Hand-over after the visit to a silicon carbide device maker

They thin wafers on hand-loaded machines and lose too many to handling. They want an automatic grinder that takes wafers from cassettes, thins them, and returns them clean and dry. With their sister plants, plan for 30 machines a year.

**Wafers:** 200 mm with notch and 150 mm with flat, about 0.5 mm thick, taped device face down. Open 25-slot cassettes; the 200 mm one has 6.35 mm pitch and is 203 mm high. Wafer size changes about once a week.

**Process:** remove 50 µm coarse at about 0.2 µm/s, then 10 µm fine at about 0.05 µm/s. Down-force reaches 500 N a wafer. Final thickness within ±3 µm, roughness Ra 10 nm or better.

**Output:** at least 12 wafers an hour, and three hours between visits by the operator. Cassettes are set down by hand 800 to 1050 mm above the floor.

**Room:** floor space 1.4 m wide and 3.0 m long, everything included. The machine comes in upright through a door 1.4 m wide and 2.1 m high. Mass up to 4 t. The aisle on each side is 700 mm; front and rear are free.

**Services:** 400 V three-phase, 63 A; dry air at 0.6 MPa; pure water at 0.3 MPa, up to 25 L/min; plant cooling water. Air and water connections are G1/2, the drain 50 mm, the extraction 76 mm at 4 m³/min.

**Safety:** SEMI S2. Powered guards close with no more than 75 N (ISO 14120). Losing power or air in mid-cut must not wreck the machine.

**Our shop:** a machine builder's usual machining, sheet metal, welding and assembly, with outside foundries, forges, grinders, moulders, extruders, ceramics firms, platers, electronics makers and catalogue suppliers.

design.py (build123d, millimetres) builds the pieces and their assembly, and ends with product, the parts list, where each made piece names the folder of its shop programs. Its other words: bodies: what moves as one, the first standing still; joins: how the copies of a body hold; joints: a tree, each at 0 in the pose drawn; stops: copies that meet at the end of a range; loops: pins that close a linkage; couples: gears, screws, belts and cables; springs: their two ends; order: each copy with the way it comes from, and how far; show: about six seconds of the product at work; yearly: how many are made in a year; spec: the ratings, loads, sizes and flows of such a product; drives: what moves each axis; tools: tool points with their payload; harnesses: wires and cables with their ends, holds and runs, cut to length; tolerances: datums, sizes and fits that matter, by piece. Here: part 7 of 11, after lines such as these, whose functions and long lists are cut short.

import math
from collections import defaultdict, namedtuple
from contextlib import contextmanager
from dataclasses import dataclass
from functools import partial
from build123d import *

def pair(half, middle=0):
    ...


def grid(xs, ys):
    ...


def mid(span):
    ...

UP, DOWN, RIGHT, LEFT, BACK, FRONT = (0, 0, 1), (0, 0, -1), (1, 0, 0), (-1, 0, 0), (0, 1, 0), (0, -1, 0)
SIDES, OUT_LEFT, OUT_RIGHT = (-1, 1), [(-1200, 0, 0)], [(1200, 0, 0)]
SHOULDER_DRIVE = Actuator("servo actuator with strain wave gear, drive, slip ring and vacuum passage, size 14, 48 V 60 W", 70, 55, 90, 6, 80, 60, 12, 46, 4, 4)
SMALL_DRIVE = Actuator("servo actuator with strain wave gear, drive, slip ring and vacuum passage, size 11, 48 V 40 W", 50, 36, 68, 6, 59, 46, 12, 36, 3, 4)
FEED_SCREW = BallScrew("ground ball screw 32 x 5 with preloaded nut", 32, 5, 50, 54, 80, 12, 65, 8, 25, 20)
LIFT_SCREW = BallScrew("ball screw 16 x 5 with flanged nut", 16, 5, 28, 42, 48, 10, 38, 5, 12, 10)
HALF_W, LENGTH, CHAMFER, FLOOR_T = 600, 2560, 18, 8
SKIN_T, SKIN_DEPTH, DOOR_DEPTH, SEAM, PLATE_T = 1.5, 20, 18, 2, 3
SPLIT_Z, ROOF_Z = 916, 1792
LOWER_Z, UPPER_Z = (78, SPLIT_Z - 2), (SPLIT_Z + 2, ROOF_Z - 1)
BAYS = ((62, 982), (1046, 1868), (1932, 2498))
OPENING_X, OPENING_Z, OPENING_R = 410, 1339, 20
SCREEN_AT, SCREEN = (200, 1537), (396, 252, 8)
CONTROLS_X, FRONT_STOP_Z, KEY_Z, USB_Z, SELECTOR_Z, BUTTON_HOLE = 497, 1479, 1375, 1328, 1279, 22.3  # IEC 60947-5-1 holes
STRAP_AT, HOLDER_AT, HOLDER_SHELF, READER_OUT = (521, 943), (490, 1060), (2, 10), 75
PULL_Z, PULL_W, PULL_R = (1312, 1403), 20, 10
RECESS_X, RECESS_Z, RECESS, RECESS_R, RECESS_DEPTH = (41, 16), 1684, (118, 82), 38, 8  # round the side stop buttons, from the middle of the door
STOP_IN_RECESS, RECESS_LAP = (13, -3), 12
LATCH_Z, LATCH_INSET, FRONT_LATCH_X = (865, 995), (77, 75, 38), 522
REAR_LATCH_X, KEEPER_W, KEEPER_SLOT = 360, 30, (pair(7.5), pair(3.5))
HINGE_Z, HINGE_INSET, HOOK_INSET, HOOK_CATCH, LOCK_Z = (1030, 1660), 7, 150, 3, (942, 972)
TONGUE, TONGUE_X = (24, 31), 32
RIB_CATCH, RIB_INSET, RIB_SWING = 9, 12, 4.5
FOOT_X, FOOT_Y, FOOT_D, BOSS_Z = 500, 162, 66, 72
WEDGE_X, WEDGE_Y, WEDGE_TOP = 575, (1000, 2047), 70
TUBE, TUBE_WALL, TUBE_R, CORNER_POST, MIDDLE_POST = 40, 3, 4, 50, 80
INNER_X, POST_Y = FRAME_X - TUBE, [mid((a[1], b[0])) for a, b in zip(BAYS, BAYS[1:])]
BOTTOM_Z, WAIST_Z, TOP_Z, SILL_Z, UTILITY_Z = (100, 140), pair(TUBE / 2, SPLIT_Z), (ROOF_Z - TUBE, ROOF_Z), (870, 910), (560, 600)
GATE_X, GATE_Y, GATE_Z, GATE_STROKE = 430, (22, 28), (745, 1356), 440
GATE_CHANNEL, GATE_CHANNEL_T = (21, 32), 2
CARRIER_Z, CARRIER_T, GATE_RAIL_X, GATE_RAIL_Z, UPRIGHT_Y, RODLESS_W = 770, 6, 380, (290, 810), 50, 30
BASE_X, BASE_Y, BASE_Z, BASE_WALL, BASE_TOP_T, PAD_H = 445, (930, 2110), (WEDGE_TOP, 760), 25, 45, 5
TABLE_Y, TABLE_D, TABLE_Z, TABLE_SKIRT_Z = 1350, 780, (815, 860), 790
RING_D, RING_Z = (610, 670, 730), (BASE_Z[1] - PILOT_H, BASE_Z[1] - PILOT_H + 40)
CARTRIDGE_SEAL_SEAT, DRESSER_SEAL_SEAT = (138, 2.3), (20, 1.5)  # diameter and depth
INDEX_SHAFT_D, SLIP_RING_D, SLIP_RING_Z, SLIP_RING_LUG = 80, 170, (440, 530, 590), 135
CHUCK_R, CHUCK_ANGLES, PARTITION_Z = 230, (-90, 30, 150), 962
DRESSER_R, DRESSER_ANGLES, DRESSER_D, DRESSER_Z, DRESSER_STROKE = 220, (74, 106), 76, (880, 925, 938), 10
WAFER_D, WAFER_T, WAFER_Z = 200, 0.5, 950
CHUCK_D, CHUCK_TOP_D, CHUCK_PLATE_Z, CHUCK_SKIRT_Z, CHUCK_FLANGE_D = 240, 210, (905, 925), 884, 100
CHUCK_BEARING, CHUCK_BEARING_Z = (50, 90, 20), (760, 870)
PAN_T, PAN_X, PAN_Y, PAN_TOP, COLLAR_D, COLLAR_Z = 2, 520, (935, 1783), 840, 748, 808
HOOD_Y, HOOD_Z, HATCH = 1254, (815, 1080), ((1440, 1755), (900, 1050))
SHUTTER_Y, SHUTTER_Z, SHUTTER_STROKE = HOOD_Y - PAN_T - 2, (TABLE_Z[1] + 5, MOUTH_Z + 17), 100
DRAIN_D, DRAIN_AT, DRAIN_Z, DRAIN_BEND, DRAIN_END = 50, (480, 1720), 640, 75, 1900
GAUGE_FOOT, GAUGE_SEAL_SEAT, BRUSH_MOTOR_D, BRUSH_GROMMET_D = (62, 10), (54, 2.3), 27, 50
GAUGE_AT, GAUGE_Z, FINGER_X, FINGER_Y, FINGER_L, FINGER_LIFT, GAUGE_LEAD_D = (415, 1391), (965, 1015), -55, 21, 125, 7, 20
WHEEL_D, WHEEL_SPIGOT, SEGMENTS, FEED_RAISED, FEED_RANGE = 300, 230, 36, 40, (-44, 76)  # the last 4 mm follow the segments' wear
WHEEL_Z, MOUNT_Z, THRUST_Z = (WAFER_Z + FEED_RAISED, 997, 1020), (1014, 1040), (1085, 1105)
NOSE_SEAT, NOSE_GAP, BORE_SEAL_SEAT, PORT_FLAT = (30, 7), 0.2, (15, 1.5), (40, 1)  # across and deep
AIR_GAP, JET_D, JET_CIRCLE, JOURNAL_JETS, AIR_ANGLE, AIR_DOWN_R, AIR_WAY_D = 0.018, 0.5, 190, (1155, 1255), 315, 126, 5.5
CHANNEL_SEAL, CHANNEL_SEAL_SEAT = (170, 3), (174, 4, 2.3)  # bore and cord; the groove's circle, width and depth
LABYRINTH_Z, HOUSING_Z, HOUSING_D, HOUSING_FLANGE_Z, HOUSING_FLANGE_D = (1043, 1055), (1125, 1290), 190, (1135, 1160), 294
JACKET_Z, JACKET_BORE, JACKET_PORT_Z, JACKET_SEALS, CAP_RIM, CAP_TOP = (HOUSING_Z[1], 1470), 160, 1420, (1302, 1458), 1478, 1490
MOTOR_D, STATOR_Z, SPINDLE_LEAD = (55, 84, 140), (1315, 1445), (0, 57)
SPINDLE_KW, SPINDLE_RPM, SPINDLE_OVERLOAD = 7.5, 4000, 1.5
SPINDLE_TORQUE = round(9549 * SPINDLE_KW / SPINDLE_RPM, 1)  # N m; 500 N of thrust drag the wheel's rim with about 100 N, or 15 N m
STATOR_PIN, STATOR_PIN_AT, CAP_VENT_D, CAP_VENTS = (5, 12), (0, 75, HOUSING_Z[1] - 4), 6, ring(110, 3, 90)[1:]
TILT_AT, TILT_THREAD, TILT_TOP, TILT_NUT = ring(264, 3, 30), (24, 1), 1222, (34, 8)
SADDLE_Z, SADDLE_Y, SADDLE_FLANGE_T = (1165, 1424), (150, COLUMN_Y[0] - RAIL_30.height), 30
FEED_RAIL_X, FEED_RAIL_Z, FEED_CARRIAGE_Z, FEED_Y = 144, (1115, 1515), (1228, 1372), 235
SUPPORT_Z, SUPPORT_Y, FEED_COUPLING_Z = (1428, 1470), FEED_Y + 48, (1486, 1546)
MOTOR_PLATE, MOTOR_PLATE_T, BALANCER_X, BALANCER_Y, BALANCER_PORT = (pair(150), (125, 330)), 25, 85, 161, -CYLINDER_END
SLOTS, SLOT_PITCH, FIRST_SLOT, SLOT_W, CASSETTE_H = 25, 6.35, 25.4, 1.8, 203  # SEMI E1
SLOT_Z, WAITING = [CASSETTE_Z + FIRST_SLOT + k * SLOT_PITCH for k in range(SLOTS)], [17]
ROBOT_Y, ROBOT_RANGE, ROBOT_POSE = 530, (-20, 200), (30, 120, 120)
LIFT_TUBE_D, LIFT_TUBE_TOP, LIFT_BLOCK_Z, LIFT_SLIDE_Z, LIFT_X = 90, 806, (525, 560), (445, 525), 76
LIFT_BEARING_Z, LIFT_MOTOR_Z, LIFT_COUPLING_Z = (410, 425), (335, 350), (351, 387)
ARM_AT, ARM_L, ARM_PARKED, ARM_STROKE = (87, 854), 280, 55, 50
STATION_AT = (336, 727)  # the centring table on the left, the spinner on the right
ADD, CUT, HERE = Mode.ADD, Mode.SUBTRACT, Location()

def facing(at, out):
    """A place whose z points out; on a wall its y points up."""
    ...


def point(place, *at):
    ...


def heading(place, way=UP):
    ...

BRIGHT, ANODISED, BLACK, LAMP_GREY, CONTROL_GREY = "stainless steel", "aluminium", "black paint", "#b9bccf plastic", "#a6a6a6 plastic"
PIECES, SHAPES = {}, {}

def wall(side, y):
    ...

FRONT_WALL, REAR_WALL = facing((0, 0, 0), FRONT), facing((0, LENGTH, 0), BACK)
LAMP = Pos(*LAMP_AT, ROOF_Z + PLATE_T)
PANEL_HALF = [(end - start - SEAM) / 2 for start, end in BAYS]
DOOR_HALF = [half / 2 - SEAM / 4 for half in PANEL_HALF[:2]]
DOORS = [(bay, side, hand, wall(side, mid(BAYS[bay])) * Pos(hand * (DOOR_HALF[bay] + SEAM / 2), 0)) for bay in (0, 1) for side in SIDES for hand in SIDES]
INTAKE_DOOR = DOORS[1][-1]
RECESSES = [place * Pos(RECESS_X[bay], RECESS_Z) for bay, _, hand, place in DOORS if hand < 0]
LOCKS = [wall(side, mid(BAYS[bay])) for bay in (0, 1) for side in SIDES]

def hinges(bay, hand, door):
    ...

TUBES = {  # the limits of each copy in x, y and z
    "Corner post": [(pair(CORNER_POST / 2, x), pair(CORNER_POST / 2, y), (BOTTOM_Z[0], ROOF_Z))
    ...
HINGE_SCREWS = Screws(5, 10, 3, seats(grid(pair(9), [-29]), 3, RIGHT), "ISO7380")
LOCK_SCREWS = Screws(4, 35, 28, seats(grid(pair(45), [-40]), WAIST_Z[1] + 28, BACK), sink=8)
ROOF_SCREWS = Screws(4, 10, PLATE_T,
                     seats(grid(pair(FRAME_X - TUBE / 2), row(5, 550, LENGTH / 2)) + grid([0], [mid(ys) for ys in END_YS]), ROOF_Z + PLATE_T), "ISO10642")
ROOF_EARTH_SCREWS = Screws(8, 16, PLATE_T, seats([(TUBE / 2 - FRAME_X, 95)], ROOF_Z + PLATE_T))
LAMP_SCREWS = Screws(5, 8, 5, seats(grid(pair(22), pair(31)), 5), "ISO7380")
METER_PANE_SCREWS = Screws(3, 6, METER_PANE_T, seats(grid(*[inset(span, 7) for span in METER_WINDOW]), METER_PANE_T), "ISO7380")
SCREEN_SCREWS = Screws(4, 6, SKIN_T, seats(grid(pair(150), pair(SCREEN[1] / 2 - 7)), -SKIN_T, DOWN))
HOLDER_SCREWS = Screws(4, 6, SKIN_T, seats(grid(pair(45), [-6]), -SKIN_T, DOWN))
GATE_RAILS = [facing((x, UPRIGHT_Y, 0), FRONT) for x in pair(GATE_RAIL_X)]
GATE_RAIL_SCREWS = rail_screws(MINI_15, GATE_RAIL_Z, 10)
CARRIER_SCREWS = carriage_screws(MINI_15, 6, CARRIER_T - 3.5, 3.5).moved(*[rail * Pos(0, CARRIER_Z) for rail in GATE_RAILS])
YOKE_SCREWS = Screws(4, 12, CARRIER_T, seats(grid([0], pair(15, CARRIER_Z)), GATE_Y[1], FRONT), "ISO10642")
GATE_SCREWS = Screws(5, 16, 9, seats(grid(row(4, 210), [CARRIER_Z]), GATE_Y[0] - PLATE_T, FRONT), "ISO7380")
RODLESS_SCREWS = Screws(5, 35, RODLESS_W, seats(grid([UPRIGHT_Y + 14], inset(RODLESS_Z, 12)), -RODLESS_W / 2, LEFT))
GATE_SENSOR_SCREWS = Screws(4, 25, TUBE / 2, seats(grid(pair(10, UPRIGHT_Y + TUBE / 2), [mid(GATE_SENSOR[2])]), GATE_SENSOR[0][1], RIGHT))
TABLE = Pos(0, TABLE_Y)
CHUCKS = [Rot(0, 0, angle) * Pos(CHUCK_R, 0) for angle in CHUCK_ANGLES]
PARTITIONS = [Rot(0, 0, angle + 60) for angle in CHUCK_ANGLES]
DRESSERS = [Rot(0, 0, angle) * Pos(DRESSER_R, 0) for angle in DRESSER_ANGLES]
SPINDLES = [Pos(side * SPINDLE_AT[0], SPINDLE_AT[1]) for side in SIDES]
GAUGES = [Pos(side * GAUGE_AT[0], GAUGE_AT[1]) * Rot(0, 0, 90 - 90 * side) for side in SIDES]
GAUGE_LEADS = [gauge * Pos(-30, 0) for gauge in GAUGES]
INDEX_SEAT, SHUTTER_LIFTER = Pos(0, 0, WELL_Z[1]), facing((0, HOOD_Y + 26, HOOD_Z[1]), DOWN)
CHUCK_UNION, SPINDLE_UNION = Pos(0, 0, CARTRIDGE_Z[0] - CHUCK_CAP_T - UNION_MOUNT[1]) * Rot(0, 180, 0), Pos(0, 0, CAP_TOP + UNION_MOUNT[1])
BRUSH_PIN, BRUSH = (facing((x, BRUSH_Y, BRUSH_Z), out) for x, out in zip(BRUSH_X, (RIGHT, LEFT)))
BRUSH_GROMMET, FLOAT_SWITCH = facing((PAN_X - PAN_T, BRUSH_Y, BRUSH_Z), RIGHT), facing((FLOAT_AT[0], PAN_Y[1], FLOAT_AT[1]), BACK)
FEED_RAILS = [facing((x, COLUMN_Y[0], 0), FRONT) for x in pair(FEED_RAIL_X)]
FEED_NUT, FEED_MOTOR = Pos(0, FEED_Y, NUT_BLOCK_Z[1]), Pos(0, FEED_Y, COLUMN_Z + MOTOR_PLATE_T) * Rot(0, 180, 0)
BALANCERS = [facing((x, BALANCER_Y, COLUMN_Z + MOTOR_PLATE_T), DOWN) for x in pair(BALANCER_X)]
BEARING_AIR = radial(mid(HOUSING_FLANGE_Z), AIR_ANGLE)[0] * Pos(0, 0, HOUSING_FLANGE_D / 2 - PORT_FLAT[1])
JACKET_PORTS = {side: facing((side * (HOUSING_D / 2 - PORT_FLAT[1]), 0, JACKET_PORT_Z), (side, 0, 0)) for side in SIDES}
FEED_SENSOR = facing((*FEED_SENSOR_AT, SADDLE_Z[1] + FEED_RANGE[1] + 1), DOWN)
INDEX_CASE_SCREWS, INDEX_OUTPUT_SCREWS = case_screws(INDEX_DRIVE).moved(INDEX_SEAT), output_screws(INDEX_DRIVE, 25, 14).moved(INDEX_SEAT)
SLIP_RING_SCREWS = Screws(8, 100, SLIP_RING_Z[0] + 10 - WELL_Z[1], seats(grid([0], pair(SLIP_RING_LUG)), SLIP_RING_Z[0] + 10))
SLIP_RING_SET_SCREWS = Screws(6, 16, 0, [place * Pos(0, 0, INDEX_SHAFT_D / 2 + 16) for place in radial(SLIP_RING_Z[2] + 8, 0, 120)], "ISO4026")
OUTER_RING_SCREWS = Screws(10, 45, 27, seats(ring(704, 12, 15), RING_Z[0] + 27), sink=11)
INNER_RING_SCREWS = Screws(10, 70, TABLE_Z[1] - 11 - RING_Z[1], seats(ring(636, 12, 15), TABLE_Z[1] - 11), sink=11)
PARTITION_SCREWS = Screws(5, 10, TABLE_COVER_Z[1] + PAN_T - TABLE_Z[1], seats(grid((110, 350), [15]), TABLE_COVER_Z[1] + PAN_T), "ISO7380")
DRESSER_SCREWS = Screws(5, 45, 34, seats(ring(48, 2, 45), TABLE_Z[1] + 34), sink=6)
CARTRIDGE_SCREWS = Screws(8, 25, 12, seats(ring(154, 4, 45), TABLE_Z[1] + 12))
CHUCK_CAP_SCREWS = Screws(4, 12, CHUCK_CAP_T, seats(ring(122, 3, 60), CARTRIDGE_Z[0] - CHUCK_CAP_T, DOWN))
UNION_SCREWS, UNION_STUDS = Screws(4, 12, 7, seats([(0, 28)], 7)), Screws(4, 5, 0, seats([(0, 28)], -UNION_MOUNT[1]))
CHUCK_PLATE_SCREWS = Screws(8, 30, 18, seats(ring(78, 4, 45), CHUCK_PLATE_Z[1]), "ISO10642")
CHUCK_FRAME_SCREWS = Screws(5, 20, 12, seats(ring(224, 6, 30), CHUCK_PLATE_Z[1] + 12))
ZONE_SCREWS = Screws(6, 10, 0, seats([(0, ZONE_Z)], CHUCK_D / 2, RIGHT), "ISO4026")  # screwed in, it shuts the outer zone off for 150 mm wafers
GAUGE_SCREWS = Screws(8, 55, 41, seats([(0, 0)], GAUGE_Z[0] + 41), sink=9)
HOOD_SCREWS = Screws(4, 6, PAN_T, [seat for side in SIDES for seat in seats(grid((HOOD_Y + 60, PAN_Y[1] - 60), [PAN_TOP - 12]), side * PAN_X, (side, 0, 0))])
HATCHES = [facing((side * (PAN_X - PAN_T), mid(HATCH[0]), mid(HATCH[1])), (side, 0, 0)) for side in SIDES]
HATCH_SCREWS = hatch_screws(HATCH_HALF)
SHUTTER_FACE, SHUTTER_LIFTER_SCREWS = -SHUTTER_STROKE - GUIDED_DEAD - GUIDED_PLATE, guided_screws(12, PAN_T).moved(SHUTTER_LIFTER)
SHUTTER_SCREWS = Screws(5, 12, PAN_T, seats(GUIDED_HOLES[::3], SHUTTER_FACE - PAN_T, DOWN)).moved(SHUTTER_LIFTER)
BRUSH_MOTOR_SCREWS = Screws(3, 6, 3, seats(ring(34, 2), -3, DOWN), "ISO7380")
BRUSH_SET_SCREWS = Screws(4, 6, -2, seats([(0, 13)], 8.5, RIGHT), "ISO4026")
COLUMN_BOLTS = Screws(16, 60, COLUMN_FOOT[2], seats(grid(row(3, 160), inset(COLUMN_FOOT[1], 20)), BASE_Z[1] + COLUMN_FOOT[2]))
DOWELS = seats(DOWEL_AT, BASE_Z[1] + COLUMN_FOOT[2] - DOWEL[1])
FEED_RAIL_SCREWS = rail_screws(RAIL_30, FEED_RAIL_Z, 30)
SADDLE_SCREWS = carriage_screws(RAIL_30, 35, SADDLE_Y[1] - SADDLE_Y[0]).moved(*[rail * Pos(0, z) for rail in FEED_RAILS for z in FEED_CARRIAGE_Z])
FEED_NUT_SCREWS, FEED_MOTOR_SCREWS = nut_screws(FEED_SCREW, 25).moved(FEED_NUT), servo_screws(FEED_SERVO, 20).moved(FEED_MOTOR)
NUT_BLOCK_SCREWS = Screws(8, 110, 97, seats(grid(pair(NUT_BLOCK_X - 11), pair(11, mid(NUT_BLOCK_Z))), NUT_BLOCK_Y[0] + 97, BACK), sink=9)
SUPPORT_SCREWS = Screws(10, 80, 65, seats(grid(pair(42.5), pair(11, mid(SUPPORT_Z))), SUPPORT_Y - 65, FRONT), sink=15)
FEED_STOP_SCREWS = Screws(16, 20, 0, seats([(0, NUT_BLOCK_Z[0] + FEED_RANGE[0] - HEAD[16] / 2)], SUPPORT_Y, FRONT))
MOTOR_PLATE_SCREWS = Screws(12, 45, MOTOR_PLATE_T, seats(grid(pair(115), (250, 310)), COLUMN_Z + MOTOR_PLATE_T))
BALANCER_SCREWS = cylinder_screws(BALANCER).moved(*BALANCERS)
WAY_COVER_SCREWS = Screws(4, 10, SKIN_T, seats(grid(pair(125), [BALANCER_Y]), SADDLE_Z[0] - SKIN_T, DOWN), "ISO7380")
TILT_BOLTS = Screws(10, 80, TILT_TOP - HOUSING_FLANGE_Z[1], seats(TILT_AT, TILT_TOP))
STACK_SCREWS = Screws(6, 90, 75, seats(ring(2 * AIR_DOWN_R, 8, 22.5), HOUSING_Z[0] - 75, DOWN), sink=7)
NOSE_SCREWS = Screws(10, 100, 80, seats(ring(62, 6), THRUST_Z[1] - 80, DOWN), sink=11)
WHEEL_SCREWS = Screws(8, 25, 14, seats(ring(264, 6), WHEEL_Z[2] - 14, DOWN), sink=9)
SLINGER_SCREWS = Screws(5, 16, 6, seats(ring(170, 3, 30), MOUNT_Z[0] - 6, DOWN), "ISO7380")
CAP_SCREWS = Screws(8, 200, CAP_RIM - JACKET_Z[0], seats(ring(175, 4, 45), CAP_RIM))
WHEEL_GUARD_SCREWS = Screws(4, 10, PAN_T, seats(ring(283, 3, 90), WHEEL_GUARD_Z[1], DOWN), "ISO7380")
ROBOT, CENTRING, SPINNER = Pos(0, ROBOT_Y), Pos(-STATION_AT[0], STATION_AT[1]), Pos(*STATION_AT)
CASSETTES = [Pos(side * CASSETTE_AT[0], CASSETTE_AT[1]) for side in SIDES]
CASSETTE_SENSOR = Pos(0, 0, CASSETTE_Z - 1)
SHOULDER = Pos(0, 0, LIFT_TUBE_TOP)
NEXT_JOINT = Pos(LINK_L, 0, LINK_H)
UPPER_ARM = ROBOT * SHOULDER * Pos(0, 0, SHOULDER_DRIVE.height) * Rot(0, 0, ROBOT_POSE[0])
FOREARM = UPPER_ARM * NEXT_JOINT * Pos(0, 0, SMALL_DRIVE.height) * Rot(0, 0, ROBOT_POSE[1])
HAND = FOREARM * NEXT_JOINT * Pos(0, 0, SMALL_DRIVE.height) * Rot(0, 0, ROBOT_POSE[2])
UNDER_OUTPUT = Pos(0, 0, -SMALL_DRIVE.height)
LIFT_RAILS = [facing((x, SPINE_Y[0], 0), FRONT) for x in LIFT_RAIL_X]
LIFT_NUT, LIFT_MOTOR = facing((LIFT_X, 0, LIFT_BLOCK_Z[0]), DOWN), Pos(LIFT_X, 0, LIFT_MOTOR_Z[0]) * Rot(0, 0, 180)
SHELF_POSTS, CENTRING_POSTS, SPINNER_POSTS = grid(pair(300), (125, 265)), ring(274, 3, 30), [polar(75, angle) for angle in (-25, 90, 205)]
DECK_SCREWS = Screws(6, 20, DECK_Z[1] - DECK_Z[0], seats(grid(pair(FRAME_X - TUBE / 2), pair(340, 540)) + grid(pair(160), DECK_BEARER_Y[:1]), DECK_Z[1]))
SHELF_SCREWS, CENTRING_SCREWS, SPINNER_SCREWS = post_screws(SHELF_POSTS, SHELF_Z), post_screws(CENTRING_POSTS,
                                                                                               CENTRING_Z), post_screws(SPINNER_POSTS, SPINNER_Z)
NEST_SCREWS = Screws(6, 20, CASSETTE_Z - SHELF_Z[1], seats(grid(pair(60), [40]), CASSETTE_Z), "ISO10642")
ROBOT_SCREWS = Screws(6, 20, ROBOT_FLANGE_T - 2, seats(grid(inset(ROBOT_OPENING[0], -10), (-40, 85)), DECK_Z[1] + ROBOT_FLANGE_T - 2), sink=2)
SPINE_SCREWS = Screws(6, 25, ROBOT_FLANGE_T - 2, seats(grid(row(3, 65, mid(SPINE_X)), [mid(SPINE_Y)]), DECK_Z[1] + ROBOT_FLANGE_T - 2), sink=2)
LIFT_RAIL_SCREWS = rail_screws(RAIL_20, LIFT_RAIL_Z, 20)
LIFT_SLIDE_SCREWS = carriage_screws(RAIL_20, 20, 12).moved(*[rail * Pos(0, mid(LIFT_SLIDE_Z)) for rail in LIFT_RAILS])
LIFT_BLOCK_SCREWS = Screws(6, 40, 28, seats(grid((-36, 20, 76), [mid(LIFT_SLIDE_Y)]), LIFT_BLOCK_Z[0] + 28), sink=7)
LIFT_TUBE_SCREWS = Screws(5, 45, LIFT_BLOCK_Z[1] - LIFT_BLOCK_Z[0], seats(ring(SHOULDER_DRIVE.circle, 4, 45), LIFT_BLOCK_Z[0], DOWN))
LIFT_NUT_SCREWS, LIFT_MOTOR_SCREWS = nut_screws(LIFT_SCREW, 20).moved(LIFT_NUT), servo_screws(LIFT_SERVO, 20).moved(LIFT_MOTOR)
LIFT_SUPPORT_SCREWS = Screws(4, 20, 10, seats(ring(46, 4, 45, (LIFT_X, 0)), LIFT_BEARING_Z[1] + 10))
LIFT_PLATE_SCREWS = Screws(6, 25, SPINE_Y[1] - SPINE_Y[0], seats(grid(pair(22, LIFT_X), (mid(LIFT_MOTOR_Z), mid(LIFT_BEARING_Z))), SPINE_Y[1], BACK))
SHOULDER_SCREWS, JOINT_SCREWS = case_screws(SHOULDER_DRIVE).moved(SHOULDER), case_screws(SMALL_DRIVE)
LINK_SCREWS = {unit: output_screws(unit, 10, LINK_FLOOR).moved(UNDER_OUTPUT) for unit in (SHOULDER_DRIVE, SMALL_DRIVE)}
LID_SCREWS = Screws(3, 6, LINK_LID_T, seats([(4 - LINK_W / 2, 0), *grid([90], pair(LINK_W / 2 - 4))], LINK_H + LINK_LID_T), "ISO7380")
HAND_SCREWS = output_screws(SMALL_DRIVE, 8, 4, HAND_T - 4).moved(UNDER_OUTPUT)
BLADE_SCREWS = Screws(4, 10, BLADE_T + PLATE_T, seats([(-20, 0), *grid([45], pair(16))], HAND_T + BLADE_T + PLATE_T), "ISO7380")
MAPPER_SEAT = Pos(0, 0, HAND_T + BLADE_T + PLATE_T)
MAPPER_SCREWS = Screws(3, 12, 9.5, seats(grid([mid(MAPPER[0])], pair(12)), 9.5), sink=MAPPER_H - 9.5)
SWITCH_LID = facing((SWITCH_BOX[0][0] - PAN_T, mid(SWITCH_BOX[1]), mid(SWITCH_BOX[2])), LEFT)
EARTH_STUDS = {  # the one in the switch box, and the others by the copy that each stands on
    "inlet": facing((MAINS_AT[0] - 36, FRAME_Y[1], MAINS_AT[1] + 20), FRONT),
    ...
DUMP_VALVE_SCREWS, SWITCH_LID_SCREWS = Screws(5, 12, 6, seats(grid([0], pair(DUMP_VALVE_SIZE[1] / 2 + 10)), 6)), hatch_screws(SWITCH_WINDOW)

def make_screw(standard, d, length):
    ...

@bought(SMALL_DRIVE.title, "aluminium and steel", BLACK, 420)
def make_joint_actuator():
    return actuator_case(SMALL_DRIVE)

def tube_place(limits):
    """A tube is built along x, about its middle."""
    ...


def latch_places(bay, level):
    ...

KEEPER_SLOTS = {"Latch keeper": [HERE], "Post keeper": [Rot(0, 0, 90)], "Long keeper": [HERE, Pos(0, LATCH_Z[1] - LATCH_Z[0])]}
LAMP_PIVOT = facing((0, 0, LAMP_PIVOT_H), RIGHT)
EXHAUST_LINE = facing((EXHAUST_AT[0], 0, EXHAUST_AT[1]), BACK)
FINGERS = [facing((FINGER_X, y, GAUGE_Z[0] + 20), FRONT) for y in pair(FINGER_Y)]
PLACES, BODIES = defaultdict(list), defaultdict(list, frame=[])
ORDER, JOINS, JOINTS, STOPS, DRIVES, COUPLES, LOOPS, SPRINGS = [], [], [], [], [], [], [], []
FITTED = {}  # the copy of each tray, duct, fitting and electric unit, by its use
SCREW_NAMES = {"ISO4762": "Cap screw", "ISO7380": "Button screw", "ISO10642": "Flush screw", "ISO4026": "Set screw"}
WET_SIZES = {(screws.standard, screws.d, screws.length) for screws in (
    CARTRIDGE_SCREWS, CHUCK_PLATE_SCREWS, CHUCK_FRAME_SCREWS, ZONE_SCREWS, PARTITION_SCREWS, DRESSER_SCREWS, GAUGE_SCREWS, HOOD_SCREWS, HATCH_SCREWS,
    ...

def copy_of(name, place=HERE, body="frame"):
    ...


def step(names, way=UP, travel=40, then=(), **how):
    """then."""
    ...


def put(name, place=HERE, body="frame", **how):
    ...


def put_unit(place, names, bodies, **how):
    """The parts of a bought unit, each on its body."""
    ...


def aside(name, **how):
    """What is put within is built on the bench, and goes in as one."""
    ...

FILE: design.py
def fasten(screws, place=HERE, body="frame", singly=False, **how):
    size, steps = f"M{screws.d}x{screws.length}", defaultdict(list)
    name = f"{SCREW_NAMES[screws.standard]} {size}"
    grade = {"material": "stainless steel A4-80", "finish": BRIGHT} if (screws.standard, screws.d, screws.length) in WET_SIZES else {}
    PIECES[name], SHAPES[name] = {"bought": f"{screws.standard} {size}", **grade}, partial(make_screw, screws.standard, screws.d, screws.length)
    for k, seat in enumerate(screws.moved(place).at):
        steps[(*heading(seat), k * singly)].append(copy_of(name, seat, body))
    for way, names in steps.items():
        step(names, way[:3], **{"travel": screws.length + screws.sink + 2, **how})


def join(kind, first, *others):
    JOINS.extend([first, other, kind] for other in others)
    return first


def joint(name, kind, on, place, axis=UP, span=None, **words):
    """The body that moves has the joint's name."""
    JOINTS.append({"name": name, "type": kind, "on": on, "moves": name, "at": point(place),
                   "axis": heading(place, axis), **({"range": list(span)} if span else {}), **words})


def stop(name, between, *ends):
    STOPS.extend({"joint": name, "at": end, "between": list(between)} for end in ends)


def drive(name, by, rated, peak, speed, brake=False):
    DRIVES.append({"joint": name, "by": list(by), "rated": rated, "peak": peak, "speed": speed, "brake": brake})


def copies(name):
    shape = SHAPES[name]()
    return [place * shape for place in PLACES[name]]


def gaps(a, b):
    return [max(p[0], q[0]) - min(p[1], q[1]) for p, q in zip(a, b)]


def tube_behind(place, x, z):
    """The copy of the frame's tube behind that spot of a wall."""
    spot = [(c, c) for c in point(place, x, z, -SKIN_DEPTH - 1)]
    return next(f"{name}-{k}" for name, all_limits in TUBES.items() for k, limits in enumerate(all_limits, 1) if max(gaps(limits, spot)) <= 0)


# Name, place, half the span of its hooks or ribs, its latches, and their keepers if it has its own
PANELS = [(name, wall(side, mid(BAYS[bay])), PANEL_HALF[bay] - HOOK_INSET, latch_places(bay, 0), "Long keeper" if bay == 2 else "Latch keeper")
          for bay, name in enumerate(("Handling panel", "Grinding panel", "Service panel")) for side in SIDES]
PANELS += [("Lower front cover", FRONT_WALL, HALF_W - HOOK_INSET, grid(pair(FRONT_LATCH_X), LATCH_Z[:1]), "Post keeper"),
           ("Lower rear cover", REAR_WALL, HALF_W - HOOK_INSET, grid(pair(REAR_LATCH_X), LATCH_Z[:1]), None),
           ("Upper rear cover", REAR_WALL, HALF_W - HOOK_INSET, grid(pair(FRONT_LATCH_X), LATCH_Z[1:]), "Post keeper")]
PANELS += [(name, wall(side, mid(BAYS[2])), PANEL_HALF[2] - RIB_INSET, latch_places(2, 1), None) for name, side in (("Blind panel", -1), ("Window panel", 1))]
KEEPERS = defaultdict(lambda: "Utility plate-1")  # by the latch's place


def fit_stud(on, key=None):
    place = EARTH_STUDS[key or on]
    FITTED[key or on] = join("weld", put("Earth stud", place, way=heading(place), travel=20), on)


def fit_frame():
    with aside("frame", travel=1900):
        left = [(copy_of(name, tube_place(limits)), limits) for name, all_limits in TUBES.items() for limits in all_limits]
        welded = []
        while left:  # each tube is MIG welded to those that it meets
            name, limits = tube = next(tube for tube in left if not welded or any(max(gaps(tube[1], other)) == 0 for _, other in welded))
            upright = limits[2][1] - limits[2][0] > TUBE
            step([name], (math.copysign(1, limits[0][0]), 0, 0) if upright else UP, 60)
            join("weld", name, *[other for other, box in welded if sorted(gaps(limits, box))[1] < 0 == max(gaps(limits, box))])
            left.remove(tube)
            welded.append(tube)
        for place in [wall(side, y) for side in SIDES for y in POST_Y]:
            for name in ("Lower post cover", "Upper post cover"):
                join("weld", put(name, place, way=heading(place)), tube_behind(place, 0, LATCH_Z[1]))
        for place in RECESSES:
            join("weld", put("Stop bracket", place, way=heading(place)), tube_behind(place, 0, mid(TOP_Z) - RECESS_Z))
        for _, place, _, latches, name in PANELS:
            for x, z in latches * bool(name):
                seat = place * Pos(x, z) * Rot(0, 0, math.copysign(90, -x) * (name == "Post keeper"))
                plate = join("weld", put(name, seat, way=heading(place)), tube_behind(seat, 0, 40))
                KEEPERS.update({tuple(point(seat * slot)): plate for slot in KEEPER_SLOTS[name]})
        fit_trays()
        fit_stud("Rear bearer-2")
        fit_stud("Middle post-2")
        with aside("front cover", way=FRONT, travel=90):
            cover = join("weld", put("Upper front cover", FRONT_WALL), "Corner post-1", "Corner post-3")
            join("weld", put("Door reveal", FRONT_WALL, way=BACK), cover)
            jamb, head = OPENING_X + GATE_CHANNEL_T, OPENING_Z + GATE_CHANNEL_T
            for side in SIDES:
                join("weld", put("Door channel", FRONT_WALL * Pos(side * jamb, mid((UPPER_Z[0], head))) * Rot(0, 0, 90 - 90 * side), way=BACK), cover)
            join("weld", put("Door head", FRONT_WALL * Pos(0, head) * Rot(0, 0, 90), way=BACK), cover)
        for x in pair(FOOT_X):
            join("weld", put("Foot boss", Pos(x, FOOT_Y), way=DOWN), "Foot bearer-1")
            with aside(f"foot {x}", way=DOWN, travel=60):
                put("Levelling foot", Pos(x, FOOT_Y, FLOOR_T))
                put("Foot nut", facing((x, FOOT_Y, BOSS_Z), DOWN), travel=70)


def fit_cassette_door():
    carriages = []
    for rail in GATE_RAILS:
        put("Door rail", rail, way=FRONT)
        fasten(GATE_RAIL_SCREWS, rail)
        carriages.append(put("Door carriage", rail * Pos(0, CARRIER_Z), "cassette door", travel=65))
    cylinder = put_unit(HERE, ("Door cylinder", "Door piston"), ("frame", "cassette door"), way=FRONT, travel=90)
    fasten(RODLESS_SCREWS)
    put("Door interlock", way=RIGHT)
    fasten(GATE_SENSOR_SCREWS)
    put("Door carrier", body="cassette door", way=FRONT)
    fasten(CARRIER_SCREWS, body="cassette door")
    fasten(YOKE_SCREWS, body="cassette door")
    put("Cassette door", body="cassette door", way=DOWN, travel=GATE_STROKE, then=[(0, -60, 0)])
    put("Door clamp strip", body="cassette door", way=FRONT)
    fasten(GATE_SCREWS, body="cassette door")
    joint("cassette door", "slide", "frame", Pos(0, UPRIGHT_Y, CARRIER_Z), DOWN, (0, GATE_STROKE))
    stop("cassette door", cylinder, 0, GATE_STROKE)
    drive("cassette door", cylinder, 80, 100, 150, brake=True)


def fit_control(name, place, then=()):
    """Through its hole from outside, with the ring nut behind the sheet; a stop button clamps its guard."""
    out = heading(place)
    if name == "Stop button":
        put("Stop guard", place, way=out)
    put(name, place * Pos(0, 0, 2 * (name == "Stop button")), way=out, travel=90)
    put("Ring nut", place * Pos(0, 0, -SKIN_T), way=heading(place, DOWN), travel=70, then=then)


def fit_controls():
    screen, holder, strap = (FRONT_WALL * Pos(*at) for at in (SCREEN_AT, HOLDER_AT, STRAP_AT))
    join("glue", put("Front pane", FRONT_WALL, way=BACK, travel=160), "Upper front cover-1")  # acrylic foam tape
    join("glue", *put_unit(screen, ("Touch panel", "Touch glass"), ("frame", "frame"), way=FRONT, travel=70))
    fasten(SCREEN_SCREWS, screen, travel=160)
    for name, z in (("Stop button", FRONT_STOP_Z), ("Key switch", KEY_Z), ("Usb socket", USB_Z), ("Selector switch", SELECTOR_Z)):
        fit_control(name, FRONT_WALL * Pos(CONTROLS_X, z))
    for place in RECESSES:
        fit_control("Stop button", place * Pos(*STOP_IN_RECESS, -RECESS_DEPTH), [(0, 0, -150), (300 * heading(place)[0], 0, 0)])
    put("Strap socket", strap, way=FRONT)
    put("Socket nut", strap * facing((0, 0, -SKIN_T), DOWN), way=BACK, travel=60)
    put("Reader holder", holder, way=FRONT)
    fasten(HOLDER_SCREWS, holder)
    for place in LOCKS:
        put("Guard lock", place)
        fasten(LOCK_SCREWS, place)


def fit_doors():
    for k, (bay, side, hand, place) in enumerate(DOORS, 1):
        body, inward, edge = f"door {k}", (-side, 0, 0), -hand * DOOR_HALF[bay]
        with aside(body, way=(side, 0, 0), travel=120):
            name = "Intake door" if place is INTAKE_DOOR else f"{'Left' if hand < 0 else 'Right'} {('glazed', 'plain')[bay]} door"
            door = put(name, place, body)
            strike = join("weld", put("Lock strike", place * Pos(edge + hand * TONGUE_X, 0), body, way=inward), door)
            for hinge in hinges(bay, hand, place):
                arm, leaf = put_unit(hinge, ("Hinge arm", "Hinge leaf"), ("frame", body), way=inward)
                join("weld", leaf, door)
            join("glue", put("Door pull", place * Pos(edge, mid(PULL_Z)) * Rot(0, 0, 90 - 90 * hand), body, way=inward), door)
            if bay == 0:
                join("glue", put("Door pane", place, body, way=inward), door)
        travel, past = (45, [(0, 0, -65), (0, 35, 0)]) if place is INTAKE_DOOR else (80, [(0, 0, 65)])
        fasten(HINGE_SCREWS.moved(*hinges(bay, hand, place)), travel=travel, then=[*past, (-side * 70, 0, 0)])
        joint(body, "hinge", "frame", hinge, FRONT, (0, 90), holds_by="hand")
        stop(body, (strike, f"Guard lock-{(k + 1) // 2}"), 0)
        stop(body, (door, arm), 90)


def fit_panels():
    for k, (name, place, half, latches, _) in enumerate(PANELS, 1):
        out, inward, upper = heading(place), heading(place, DOWN), latches[0][1] > SPLIT_Z
        swing = {"at": point(place, 0, UPPER_Z[1], -RIB_INSET), "axis": heading(place, LEFT), "angle": RIB_SWING}
        unhook = {"turn": swing, "way": DOWN, "travel": RIB_CATCH - 3} if upper else {"way": UP, "travel": HOOK_CATCH + 0.5}
        with aside(f"panel {k}", **unhook, then=[[120 * c for c in out]]):
            panel, (hook, z) = put(name, place), ("Panel rib", 0) if upper else ("Panel hook", BOTTOM_Z[1])
            for x in pair(half):
                join("weld", put(hook, place * Pos(x, z), way=inward, travel=70), panel)
            if name == "Window panel":
                put("Meter pane", place, way=out)
                fasten(METER_PANE_SCREWS, place)
            if "cover" in name:
                join("weld", put("Cover stiffener", place * Pos(0, LOWER_Z[1] if "Lower" in name else UPPER_Z[1]), way=inward, travel=70), panel)
        for seat in [place * Pos(*at) for at in latches]:
            latch = put("Latch housing", seat, way=out, turn={"at": point(seat), "axis": out, "angle": 90})
            join("clamp", latch, panel, KEEPERS[tuple(point(seat))])
    join("rests", put("Barcode reader", Pos(HOLDER_AT[0], -READER_OUT, HOLDER_AT[1] + HOLDER_SHELF[1]), travel=90), "Reader holder-1")


def fit_roof():
    put("Roof")
    fasten(ROOF_SCREWS)
    fasten(ROOF_EARTH_SCREWS)
    tower = put_unit(LAMP, ("Lamp foot", "Lamp pole", "Green lamp", "Yellow lamp", "Red lamp", "Lamp cap"), ["frame"] + ["lamp"] * 5)
    fasten(LAMP_SCREWS, LAMP, singly=True)
    joint("lamp", "hinge", "frame", LAMP * LAMP_PIVOT, DOWN, (0, 90), holds_by=tower[:2])


def fit_base():
    put("Floor plate")
    for side, y in grid(SIDES, WEDGE_Y):
        wedge = join("rests", put("Levelling wedge", Pos(side * WEDGE_X, y, FLOOR_T) * Rot(0, 0, 90 - 90 * side)), "Floor plate-1")
        join("rests", "Base-1", wedge)
    with aside("base"):
        join("press", put("Base"), *step([copy_of("Column dowel", spindle * dowel) for spindle in SPINDLES for dowel in DOWELS]))
    FITTED["Base-1"] = put("Base earth stud", EARTH_STUDS["Base-1"])
    actuator = put_unit(TABLE * INDEX_SEAT, ("Index actuator", "Index output"), ("frame", "index"), travel=560)
    fasten(INDEX_CASE_SCREWS, TABLE)
    put("Index shaft", TABLE, "index", travel=380)
    fasten(INDEX_OUTPUT_SCREWS, TABLE, "index")
    for y in pair(SLIP_RING_LUG):
        put("Drive spacer", TABLE * Pos(0, y), travel=400)
    put_unit(TABLE, ("Slip ring stator", "Slip ring rotor"), ("frame", "index"), travel=400)
    fasten(SLIP_RING_SCREWS, TABLE)
    fasten(SLIP_RING_SET_SCREWS, TABLE, "index")
    put_unit(TABLE, ("Table outer ring", "Table inner ring"), ("frame", "index"), travel=80)
    fasten(OUTER_RING_SCREWS, TABLE)
    joint("index", "hinge", "frame", TABLE * Pos(0, 0, mid(RING_Z)), span=(-120, 120), after={"shutter": SHUTTER_STROKE})
    drive("index", actuator, 190, 570, 60, brake=True)


def fit_pan():
    with aside("pan", travel=220):  # TIG welded, and leak tested
        pan = put("Pan")
        for name, way in (("Pan front", FRONT), ("Pan back", BACK), ("Drain pipe", DOWN)):
            join("weld", put(name, way=way), pan)
        join("weld", pan, put("Pan collar", TABLE), put("Brush bracket", BRUSH_PIN), put("Brush bracket", BRUSH))
        join("weld", put("Mist duct", EXHAUST_LINE, way=BACK), "Pan back-1")
        fit_stud("Pan back-1")
    with aside("brush"):
        join("press", put("Brush core", BRUSH, "brush"), put("Brush sleeve", BRUSH, "brush", way=LEFT, travel=190))
    motor = put_unit(BRUSH, ("Brush motor", "Brush motor shaft"), ("frame", "brush"), way=RIGHT, travel=80)
    fasten(BRUSH_MOTOR_SCREWS, BRUSH)
    put("Brush grommet", BRUSH_GROMMET, way=RIGHT, travel=20)
    fasten(BRUSH_SET_SCREWS, BRUSH, "brush")
    join("press", put("Brush pin", BRUSH_PIN, way=LEFT), "Brush bracket-1")
    joint("brush", "hinge", "frame", BRUSH)
    drive("brush", motor, 0.25, 0.6, 1200)
    for place in GAUGES:
        put("Post seal", place * Pos(0, 0, BASE_Z[1] + PAN_T + GAUGE_SEAL_SEAT[1] / 2))
        put("Gauge post", place)
    join("rests", put("Drain strainer", Pos(*DRAIN_AT, BASE_Z[1] + PAN_T)), pan)
    put("Float switch", FLOAT_SWITCH, way=FRONT, travel=20)
    put("Float nut", FLOAT_SWITCH * Pos(0, 0, PAN_T), way=BACK, travel=20)


def fit_union(place, on, body):
    put("Union mount", place * UNION_STUDS.at[0], on, way=heading(place))
    put_unit(place, ("Union housing", "Union rotor"), (on, body), way=heading(place))
    fasten(UNION_SCREWS, place, on)


def fit_chuck(body, place):
    put("Cartridge seal", place * Pos(0, 0, TABLE_Z[1] - CARTRIDGE_SEAL_SEAT[1] / 2), "index")
    with aside(body, travel=290):
        housing = put("Chuck housing", place, "index")
        bearings = [put_unit(place * Pos(0, 0, z), ("Chuck outer ring", "Chuck inner ring"), ("index", body), way=way, travel=130)
                    for z, way in zip(CHUCK_BEARING_Z, (DOWN, UP))]
        shaft = put("Chuck shaft", place, body, travel=240)
        for outer, inner in bearings:
            join("press", outer, housing)
            join("press", inner, shaft)
        put("Chuck nut", place, body, way=DOWN, travel=110)
        stator, rotor = put_unit(place, ("Chuck stator", "Chuck rotor"), ("index", body), way=DOWN, travel=90)
        join("glue", stator, housing)
        join("press", rotor, shaft)
        put("Chuck cap", place, "index", way=DOWN)
        fasten(CHUCK_CAP_SCREWS, place, "index")
        fit_union(place * CHUCK_UNION, "index", body)
    fasten(CARTRIDGE_SCREWS, place, "index")
    put("Chuck seal", place * Pos(0, 0, CHUCK_PLATE_Z[0] + 1.25), body)
    with aside(f"{body} plate", travel=70):
        put("Chuck plate", place, body)
        fasten(ZONE_SCREWS, place, body)
    fasten(CHUCK_PLATE_SCREWS, place, body)
    with aside(f"{body} face"):
        join("glue", put("Chuck frame", place, body), put("Porous disc", place, body), put("Porous ring", place, body))
    fasten(CHUCK_FRAME_SCREWS, place, body)
    joint(body, "hinge", "index", place * Pos(0, 0, CHUCK_BEARING_Z[1]))
    drive(body, (stator, rotor), 5.8, 17, 3600)


def fit_table():
    table = put("Index table", TABLE, "index", travel=300)
    fasten(INNER_RING_SCREWS, TABLE, "index")
    join("clamp", put("Hub clamp", TABLE, "index", travel=50), "Index shaft-1", table)
    join("glue", put("Table cover", TABLE, "index"), table)
    for k, place in enumerate(CHUCKS, 1):
        fit_chuck(f"chuck {k}", TABLE * place)
    for k, place in enumerate(CHUCKS[:2], 1):
        join("rests", put("Wafer", TABLE * place * Pos(0, 0, WAFER_Z), f"chuck {k}"), f"Chuck frame-{k}")
    for place in PARTITIONS:
        put("Partition", TABLE * place, "index", travel=100)
        fasten(PARTITION_SCREWS, TABLE * place, "index")
    for k, place in enumerate([TABLE * place for place in DRESSERS], 1):
        body = f"dresser {k}"
        put("Dresser seal", place * Pos(0, 0, TABLE_Z[1] - DRESSER_SEAL_SEAT[1] / 2), "index")
        cylinder = put_unit(place, ("Dresser cylinder", "Dresser rod"), ("index", body), travel=100)
        fasten(DRESSER_SCREWS, place, "index")
        join("glue", put("Dresser cap", place, body, travel=80), put("Dressing stone", place, body))
        joint(body, "slide", "index", place * Pos(0, 0, DRESSER_Z[0]), span=(0, DRESSER_STROKE))
        stop(body, cylinder, 0, DRESSER_STROKE)
        drive(body, cylinder, 400, 430, 50)
    for k, place in enumerate(GAUGES, 1):
        fingers = {f"gauge {k} finger {n}": place * finger for n, finger in enumerate(FINGERS, 1)}
        head, *tips = step([copy_of("Gauge head", place), *[copy_of("Gauge finger", at, body) for body, at in fingers.items()]])
        fasten(GAUGE_SCREWS, place)
        for (body, at), tip in zip(fingers.items(), tips):
            joint(body, "hinge", "frame", at, span=(0, FINGER_LIFT))
            drive(body, (head, tip), 0.1, 0.2, 10)
    with aside("hood", travel=280):
        hood, curtain = put("Hood"), put("Hood curtain", way=FRONT)
        join("weld", hood, curtain)
        divider = join("weld", put("Hood divider", way=DOWN, travel=280), hood, curtain)
        join("clamp", put("Divider lip", way=DOWN, travel=190), divider)
        cylinder = put_unit(SHUTTER_LIFTER, ("Shutter cylinder", "Shutter slide"), ("frame", "shutter"))
        fasten(SHUTTER_LIFTER_SCREWS)
        step([copy_of("Hood grommet", place * Pos(0, 0, HOOD_Z[1] - PAN_T)) for place in GAUGE_LEADS], travel=20)
    fasten(HOOD_SCREWS)
    put("Shutter", body="shutter", travel=SHUTTER_STROKE)
    fasten(SHUTTER_SCREWS, body="shutter")
    joint("shutter", "slide", "frame", SHUTTER_LIFTER, DOWN, (0, SHUTTER_STROKE))
    stop("shutter", cylinder, 0, SHUTTER_STROKE)
    drive("shutter", cylinder, 200, 265, 200, brake=True)


def fit_hatch(key, name, gasket, place, way_out):
    with aside(key, way=heading(place), travel=10, then=way_out):
        join("glue", put(name, place), put(gasket, place, way=heading(place, DOWN)))


def fit_hatches():
    for k, place in enumerate(HATCHES, 1):
        fit_hatch(f"hatch {k}", "Wheel hatch", "Hatch gasket", place, [(0, 0, 120)])
        fasten(HATCH_SCREWS, place)
    way_out = [(0, -90, 0), *OUT_LEFT]
    fit_hatch("switch box lid", "Switch box lid", "Switch box gasket", SWITCH_LID, way_out)
    fasten(SWITCH_LID_SCREWS, SWITCH_LID, then=way_out)


def fit_spindle(place, feed, body):
    with aside(body, way=DOWN, travel=400):
        housing = put("Spindle housing", place, feed)
        join("glue", put("Bearing sleeve", place, feed, way=DOWN, travel=190), housing)
        join("press", put("Stator pin", place * Pos(*STATOR_PIN_AT), feed), housing)
        shaft = put("Spindle shaft", place, body, travel=220)
        put("Coolant seal", place * Pos(0, 0, THRUST_Z[1] - NOSE_SEAT[1] + NOSE_GAP - BORE_SEAL_SEAT[1] / 2), body, way=DOWN)
        put("Thrust disc", place, body, way=DOWN)
        for name in ("Thrust spacer", "Thrust plate"):
            put(name, place, feed, way=DOWN, travel=80)
        put("Channel seal", place * Pos(0, 0, LABYRINTH_Z[1] - CHANNEL_SEAL_SEAT[2] / 2), feed, way=DOWN)
        put("Labyrinth cover", place, feed, way=DOWN, travel=80)
        fasten(STACK_SCREWS, place, feed)
        with aside(f"{body} motor", travel=210):
            sleeve = put("Cooling sleeve", place, feed)
            stator, rotor = put_unit(place, ("Spindle stator", "Spindle rotor"), (feed, body), travel=180)
            for z, way in zip(JACKET_SEALS, (DOWN, UP)):
                put("Jacket seal", place * Pos(0, 0, z), feed, way=way)
            put("Water jacket", place, feed, travel=190)
        join("press", stator, sleeve)
        join("press", rotor, shaft)
        put("Spindle cap", place, feed)
        fasten(CAP_SCREWS, place, feed)
        put("Cable gland", place * Pos(*SPINDLE_LEAD, CAP_TOP), feed)
        fit_union(place * SPINDLE_UNION, feed, body)
    fasten(TILT_BOLTS, place, feed)
    for seat in (BEARING_AIR, *JACKET_PORTS.values()):
        put("Small fitting", place * seat, feed, way=heading(seat))
    with aside(f"{body} guard", way=DOWN, travel=110):
        join("weld", put("Wheel guard", place, feed), put("Wheel guard ring", place, feed))
    fasten(WHEEL_GUARD_SCREWS, place, feed)
    put("Coolant seal", place * Pos(0, 0, MOUNT_Z[1] - 3 + BORE_SEAL_SEAT[1] / 2), body, way=DOWN)
    for name, screws in (("Wheel mount", NOSE_SCREWS), ("Coolant slinger", SLINGER_SCREWS), (body.replace("spindle", "wheel").capitalize(), WHEEL_SCREWS)):
        put(name, place, body, way=DOWN, travel=50)
        fasten(screws, place, body)
    joint(body, "hinge", feed, place * Pos(0, 0, JOURNAL_JETS[0]))
    drive(body, (stator, rotor), SPINDLE_TORQUE, math.floor(SPINDLE_OVERLOAD * SPINDLE_TORQUE), 6 * SPINDLE_RPM)

def fit_column(stage, place):
    feed, rotor, axis = f"{stage} feed", f"{stage} screw", place * Pos(0, FEED_Y)
    joint(feed, "slide", "frame", place * FEED_NUT, span=FEED_RANGE)
    joint(rotor, "hinge", "frame", axis * Pos(0, 0, mid(SUPPORT_Z)))
    with aside(f"{stage} column", travel=340):
        put("Column", place)
        fasten(FEED_STOP_SCREWS, place)
        stop_screw = BODIES["frame"][-1]
        for rail in FEED_RAILS:
            put("Feed rail", place * rail, way=FRONT)
            fasten(FEED_RAIL_SCREWS, place * rail)
            for z in FEED_CARRIAGE_Z:
                put("Feed carriage", place * rail * Pos(0, z), feed, travel=360)
        with aside(f"{stage} slide", way=FRONT, travel=130):
            saddle, holder = put("Saddle", place, feed), put("Nut block", place, feed, way=BACK)
            fasten(NUT_BLOCK_SCREWS, place, feed)
            screw, nut = step([copy_of("Feed screw", axis, rotor), copy_of("Feed nut", place * FEED_NUT, feed)], travel=240)
            fasten(FEED_NUT_SCREWS, place, feed)
            join("press", screw, step([copy_of("Feed support", place), copy_of("Feed support ring", axis, rotor)], travel=100)[1])
        fasten(SADDLE_SCREWS, place, feed)
        fasten(SUPPORT_SCREWS, place)
        clutch = put("Feed coupling", axis, rotor, travel=60)
        put("Way cover", place, feed, way=FRONT, travel=380)
        fasten(WAY_COVER_SCREWS, place, feed)
        with aside(f"{stage} motor plate"):
            put("Feed motor plate", place)
            buffer = put("Feed buffer", place * Pos(0, BALANCER_Y), way=DOWN)
            put("Limit sensor", place * FEED_SENSOR, travel=60)
        fasten(MOTOR_PLATE_SCREWS, place)
        motor = put_unit(place * FEED_MOTOR, ("Feed motor", "Feed motor shaft"), ("frame", rotor))
        fasten(FEED_MOTOR_SCREWS, place)
        join("clamp", clutch, screw, motor[1])
        for seat in BALANCERS:  # 0.54 MPa on their rod sides carries 1140 N of the slide's weight
            put_unit(place * seat, ("Balance cylinder", "Balance rod"), ("frame", feed), travel=160)
        fasten(BALANCER_SCREWS, place)
        for k, at in enumerate(TILT_AT, 1):
            with aside(f"{stage} adjuster {k}"):
                put("Tilt adjuster", place * Pos(*at), feed)
                put("Tilt nut", place * Pos(*at, SADDLE_Z[0] + SADDLE_FLANGE_T), feed, way=DOWN, travel=50)
        fit_spindle(place, feed, f"{stage} spindle")
    fasten(COLUMN_BOLTS, place, travel=150, then=OUT_LEFT if point(place)[0] < 0 else OUT_RIGHT)
    stop(feed, (holder, stop_screw), FEED_RANGE[0])
    stop(feed, (saddle, buffer), FEED_RANGE[1])
    COUPLES.append({"follows": rotor, "drive": feed, "ratio": -360 / FEED_SCREW.lead, "between": [screw, nut], "unit": True})
    drive(feed, motor, 2700, 8100, 10, brake=True)


def fit_posts(name, place, places, screws):
    step([copy_of(name, place * Pos(*at)) for at in places], travel=190, then=OUT_LEFT if point(place)[0] < 0 else OUT_RIGHT)
    fasten(screws[0], place, travel=440, then=OUT_RIGHT)


def fit_actuator(case, output, on, body, **how):
    return step([copy_of("Joint actuator", case, on), copy_of("Joint output", output, body)], **how)


def fit_deck():
    put("Deck", way=RIGHT, travel=2 * HALF_W)
    fasten(DECK_SCREWS, singly=True)
    with aside("cassette stage", travel=190, then=[(0, 100, 0), *OUT_RIGHT]):
        put("Cassette shelf")
        step([copy_of("Shelf post", Pos(*at)) for at in SHELF_POSTS], DOWN)
        fasten(SHELF_SCREWS[1])
        for place in CASSETTES:
            put("Cassette nest", place)
            fasten(NEST_SCREWS, place)
            put("Cassette sensor", place * CASSETTE_SENSOR, way=DOWN, travel=170)
    fasten(SHELF_SCREWS[0], travel=100, then=[(0, 100, 0), *OUT_RIGHT])
    for k, place in enumerate(CASSETTES, 1):
        join("rests", put("Cassette", place, then=[(0, 100, 0), *OUT_RIGHT]), f"Cassette nest-{k}")
    for slot in WAITING:
        join("rests", put("Wafer", CASSETTES[0] * Pos(0, 0, SLOT_Z[slot] - SLOT_W / 2), way=BACK, travel=WAFER_D, then=OUT_LEFT), "Cassette-1")


def fit_robot():
    lift, rotor, axis = "robot lift", "robot screw", ROBOT * Pos(LIFT_X, 0)
    with aside("robot column", travel=590):
        put("Robot spine", ROBOT)
        for rail in LIFT_RAILS:
            put("Lift rail", ROBOT * rail, way=FRONT)
            fasten(LIFT_RAIL_SCREWS, ROBOT * rail)
            put("Lift carriage", ROBOT * rail * Pos(0, mid(LIFT_SLIDE_Z)), lift, way=DOWN, travel=100)
        slide = put("Lift slide", ROBOT, lift, way=FRONT)
        fasten(LIFT_SLIDE_SCREWS, ROBOT, lift)
        plate, _ = step([copy_of(name, ROBOT) for name in ("Lift bearing plate", "Lift motor plate")], FRONT, 60)
        fasten(LIFT_PLATE_SCREWS, ROBOT)
        support = put_unit(axis, ("Lift support", "Lift support ring"), ("frame", rotor))
        fasten(LIFT_SUPPORT_SCREWS, ROBOT)
        with aside("robot carriage", travel=80):
            carrier = put("Lift block", ROBOT, lift)
            put("Lift tube", ROBOT, lift)
            fasten(LIFT_TUBE_SCREWS, ROBOT, lift)
            screw, nut = step([copy_of("Lift screw", axis, rotor), copy_of("Lift nut", ROBOT * LIFT_NUT, lift)], DOWN, 250)
            fasten(LIFT_NUT_SCREWS, ROBOT, lift)
        fasten(LIFT_BLOCK_SCREWS, ROBOT, lift)
        join("press", screw, support[1])
        clutch = put("Lift coupling", axis, rotor, way=DOWN, travel=60)
        motor = put_unit(ROBOT * LIFT_MOTOR, ("Lift motor", "Lift motor shaft"), ("frame", rotor), way=DOWN)
        fasten(LIFT_MOTOR_SCREWS, ROBOT)
        join("clamp", clutch, screw, motor[1])
        flange = put("Robot flange", ROBOT, travel=60)
        fasten(SPINE_SCREWS, ROBOT)
    fasten(ROBOT_SCREWS, ROBOT)
    joint(lift, "slide", "frame", axis * Pos(0, 0, LIFT_BLOCK_Z[0]), span=ROBOT_RANGE)
    joint(rotor, "hinge", "frame", axis * Pos(0, 0, LIFT_BEARING_Z[1]))
    stop(lift, (slide, plate), ROBOT_RANGE[0])
    stop(lift, (carrier, flange), ROBOT_RANGE[1])
    COUPLES.append({"follows": rotor, "drive": lift, "ratio": -360 / LIFT_SCREW.lead, "between": [screw, nut], "unit": True})
    drive(lift, motor, 1400, 4200, 250, brake=True)

    actuator = step([copy_of("Shoulder actuator", ROBOT * SHOULDER, lift), copy_of("Shoulder output", UPPER_ARM * UNDER_OUTPUT, "shoulder")], travel=70)
    fasten(SHOULDER_SCREWS, ROBOT, lift)
    joint("shoulder", "hinge", lift, UPPER_ARM, span=pair(170))
    drive("shoulder", actuator, 7, 18, 180)
    for name, link, root, body, following, outer, span in (("Upper arm", UPPER_ARM, SHOULDER_DRIVE, "shoulder", FOREARM, "elbow", (-270, 30)),
                                                           ("Forearm", FOREARM, SMALL_DRIVE, "elbow", HAND, "wrist", (-290, 50))):
        put(name, link, body)
        fasten(LINK_SCREWS[root], link, body)
        actuator = fit_actuator(link * NEXT_JOINT, following * UNDER_OUTPUT, body, outer, travel=50)
        fasten(JOINT_SCREWS, link * NEXT_JOINT, body)
        put("Link lid", link, body)
        fasten(LID_SCREWS, link, body)
        joint(outer, "hinge", body, following, span=span)
        drive(outer, actuator, 4, 9, 180)
    put("Robot hand", HAND, "wrist")
    fasten(HAND_SCREWS, HAND, "wrist")
    with aside("blade"):
        join("glue", put("Blade sole", HAND, "wrist"), put("Blade", HAND, "wrist"))
    put("Blade clamp", HAND, "wrist")
    fasten(BLADE_SCREWS, HAND, "wrist")
    put("Mapping sensor", HAND * MAPPER_SEAT, "wrist")
    fasten(MAPPER_SCREWS, HAND * MAPPER_SEAT, "wrist")


def arm_angle(target):
    """How far the right arm turns from its parked place to a point; the left one mirrors it."""
    return round(math.degrees(math.atan2(target[1] - ARM_AT[1], target[0] - ARM_AT[0])) - ARM_PARKED, 1)


TO_CHUCK, TO_STATION = arm_angle((0, TABLE_Y - CHUCK_R)), arm_angle(STATION_AT)
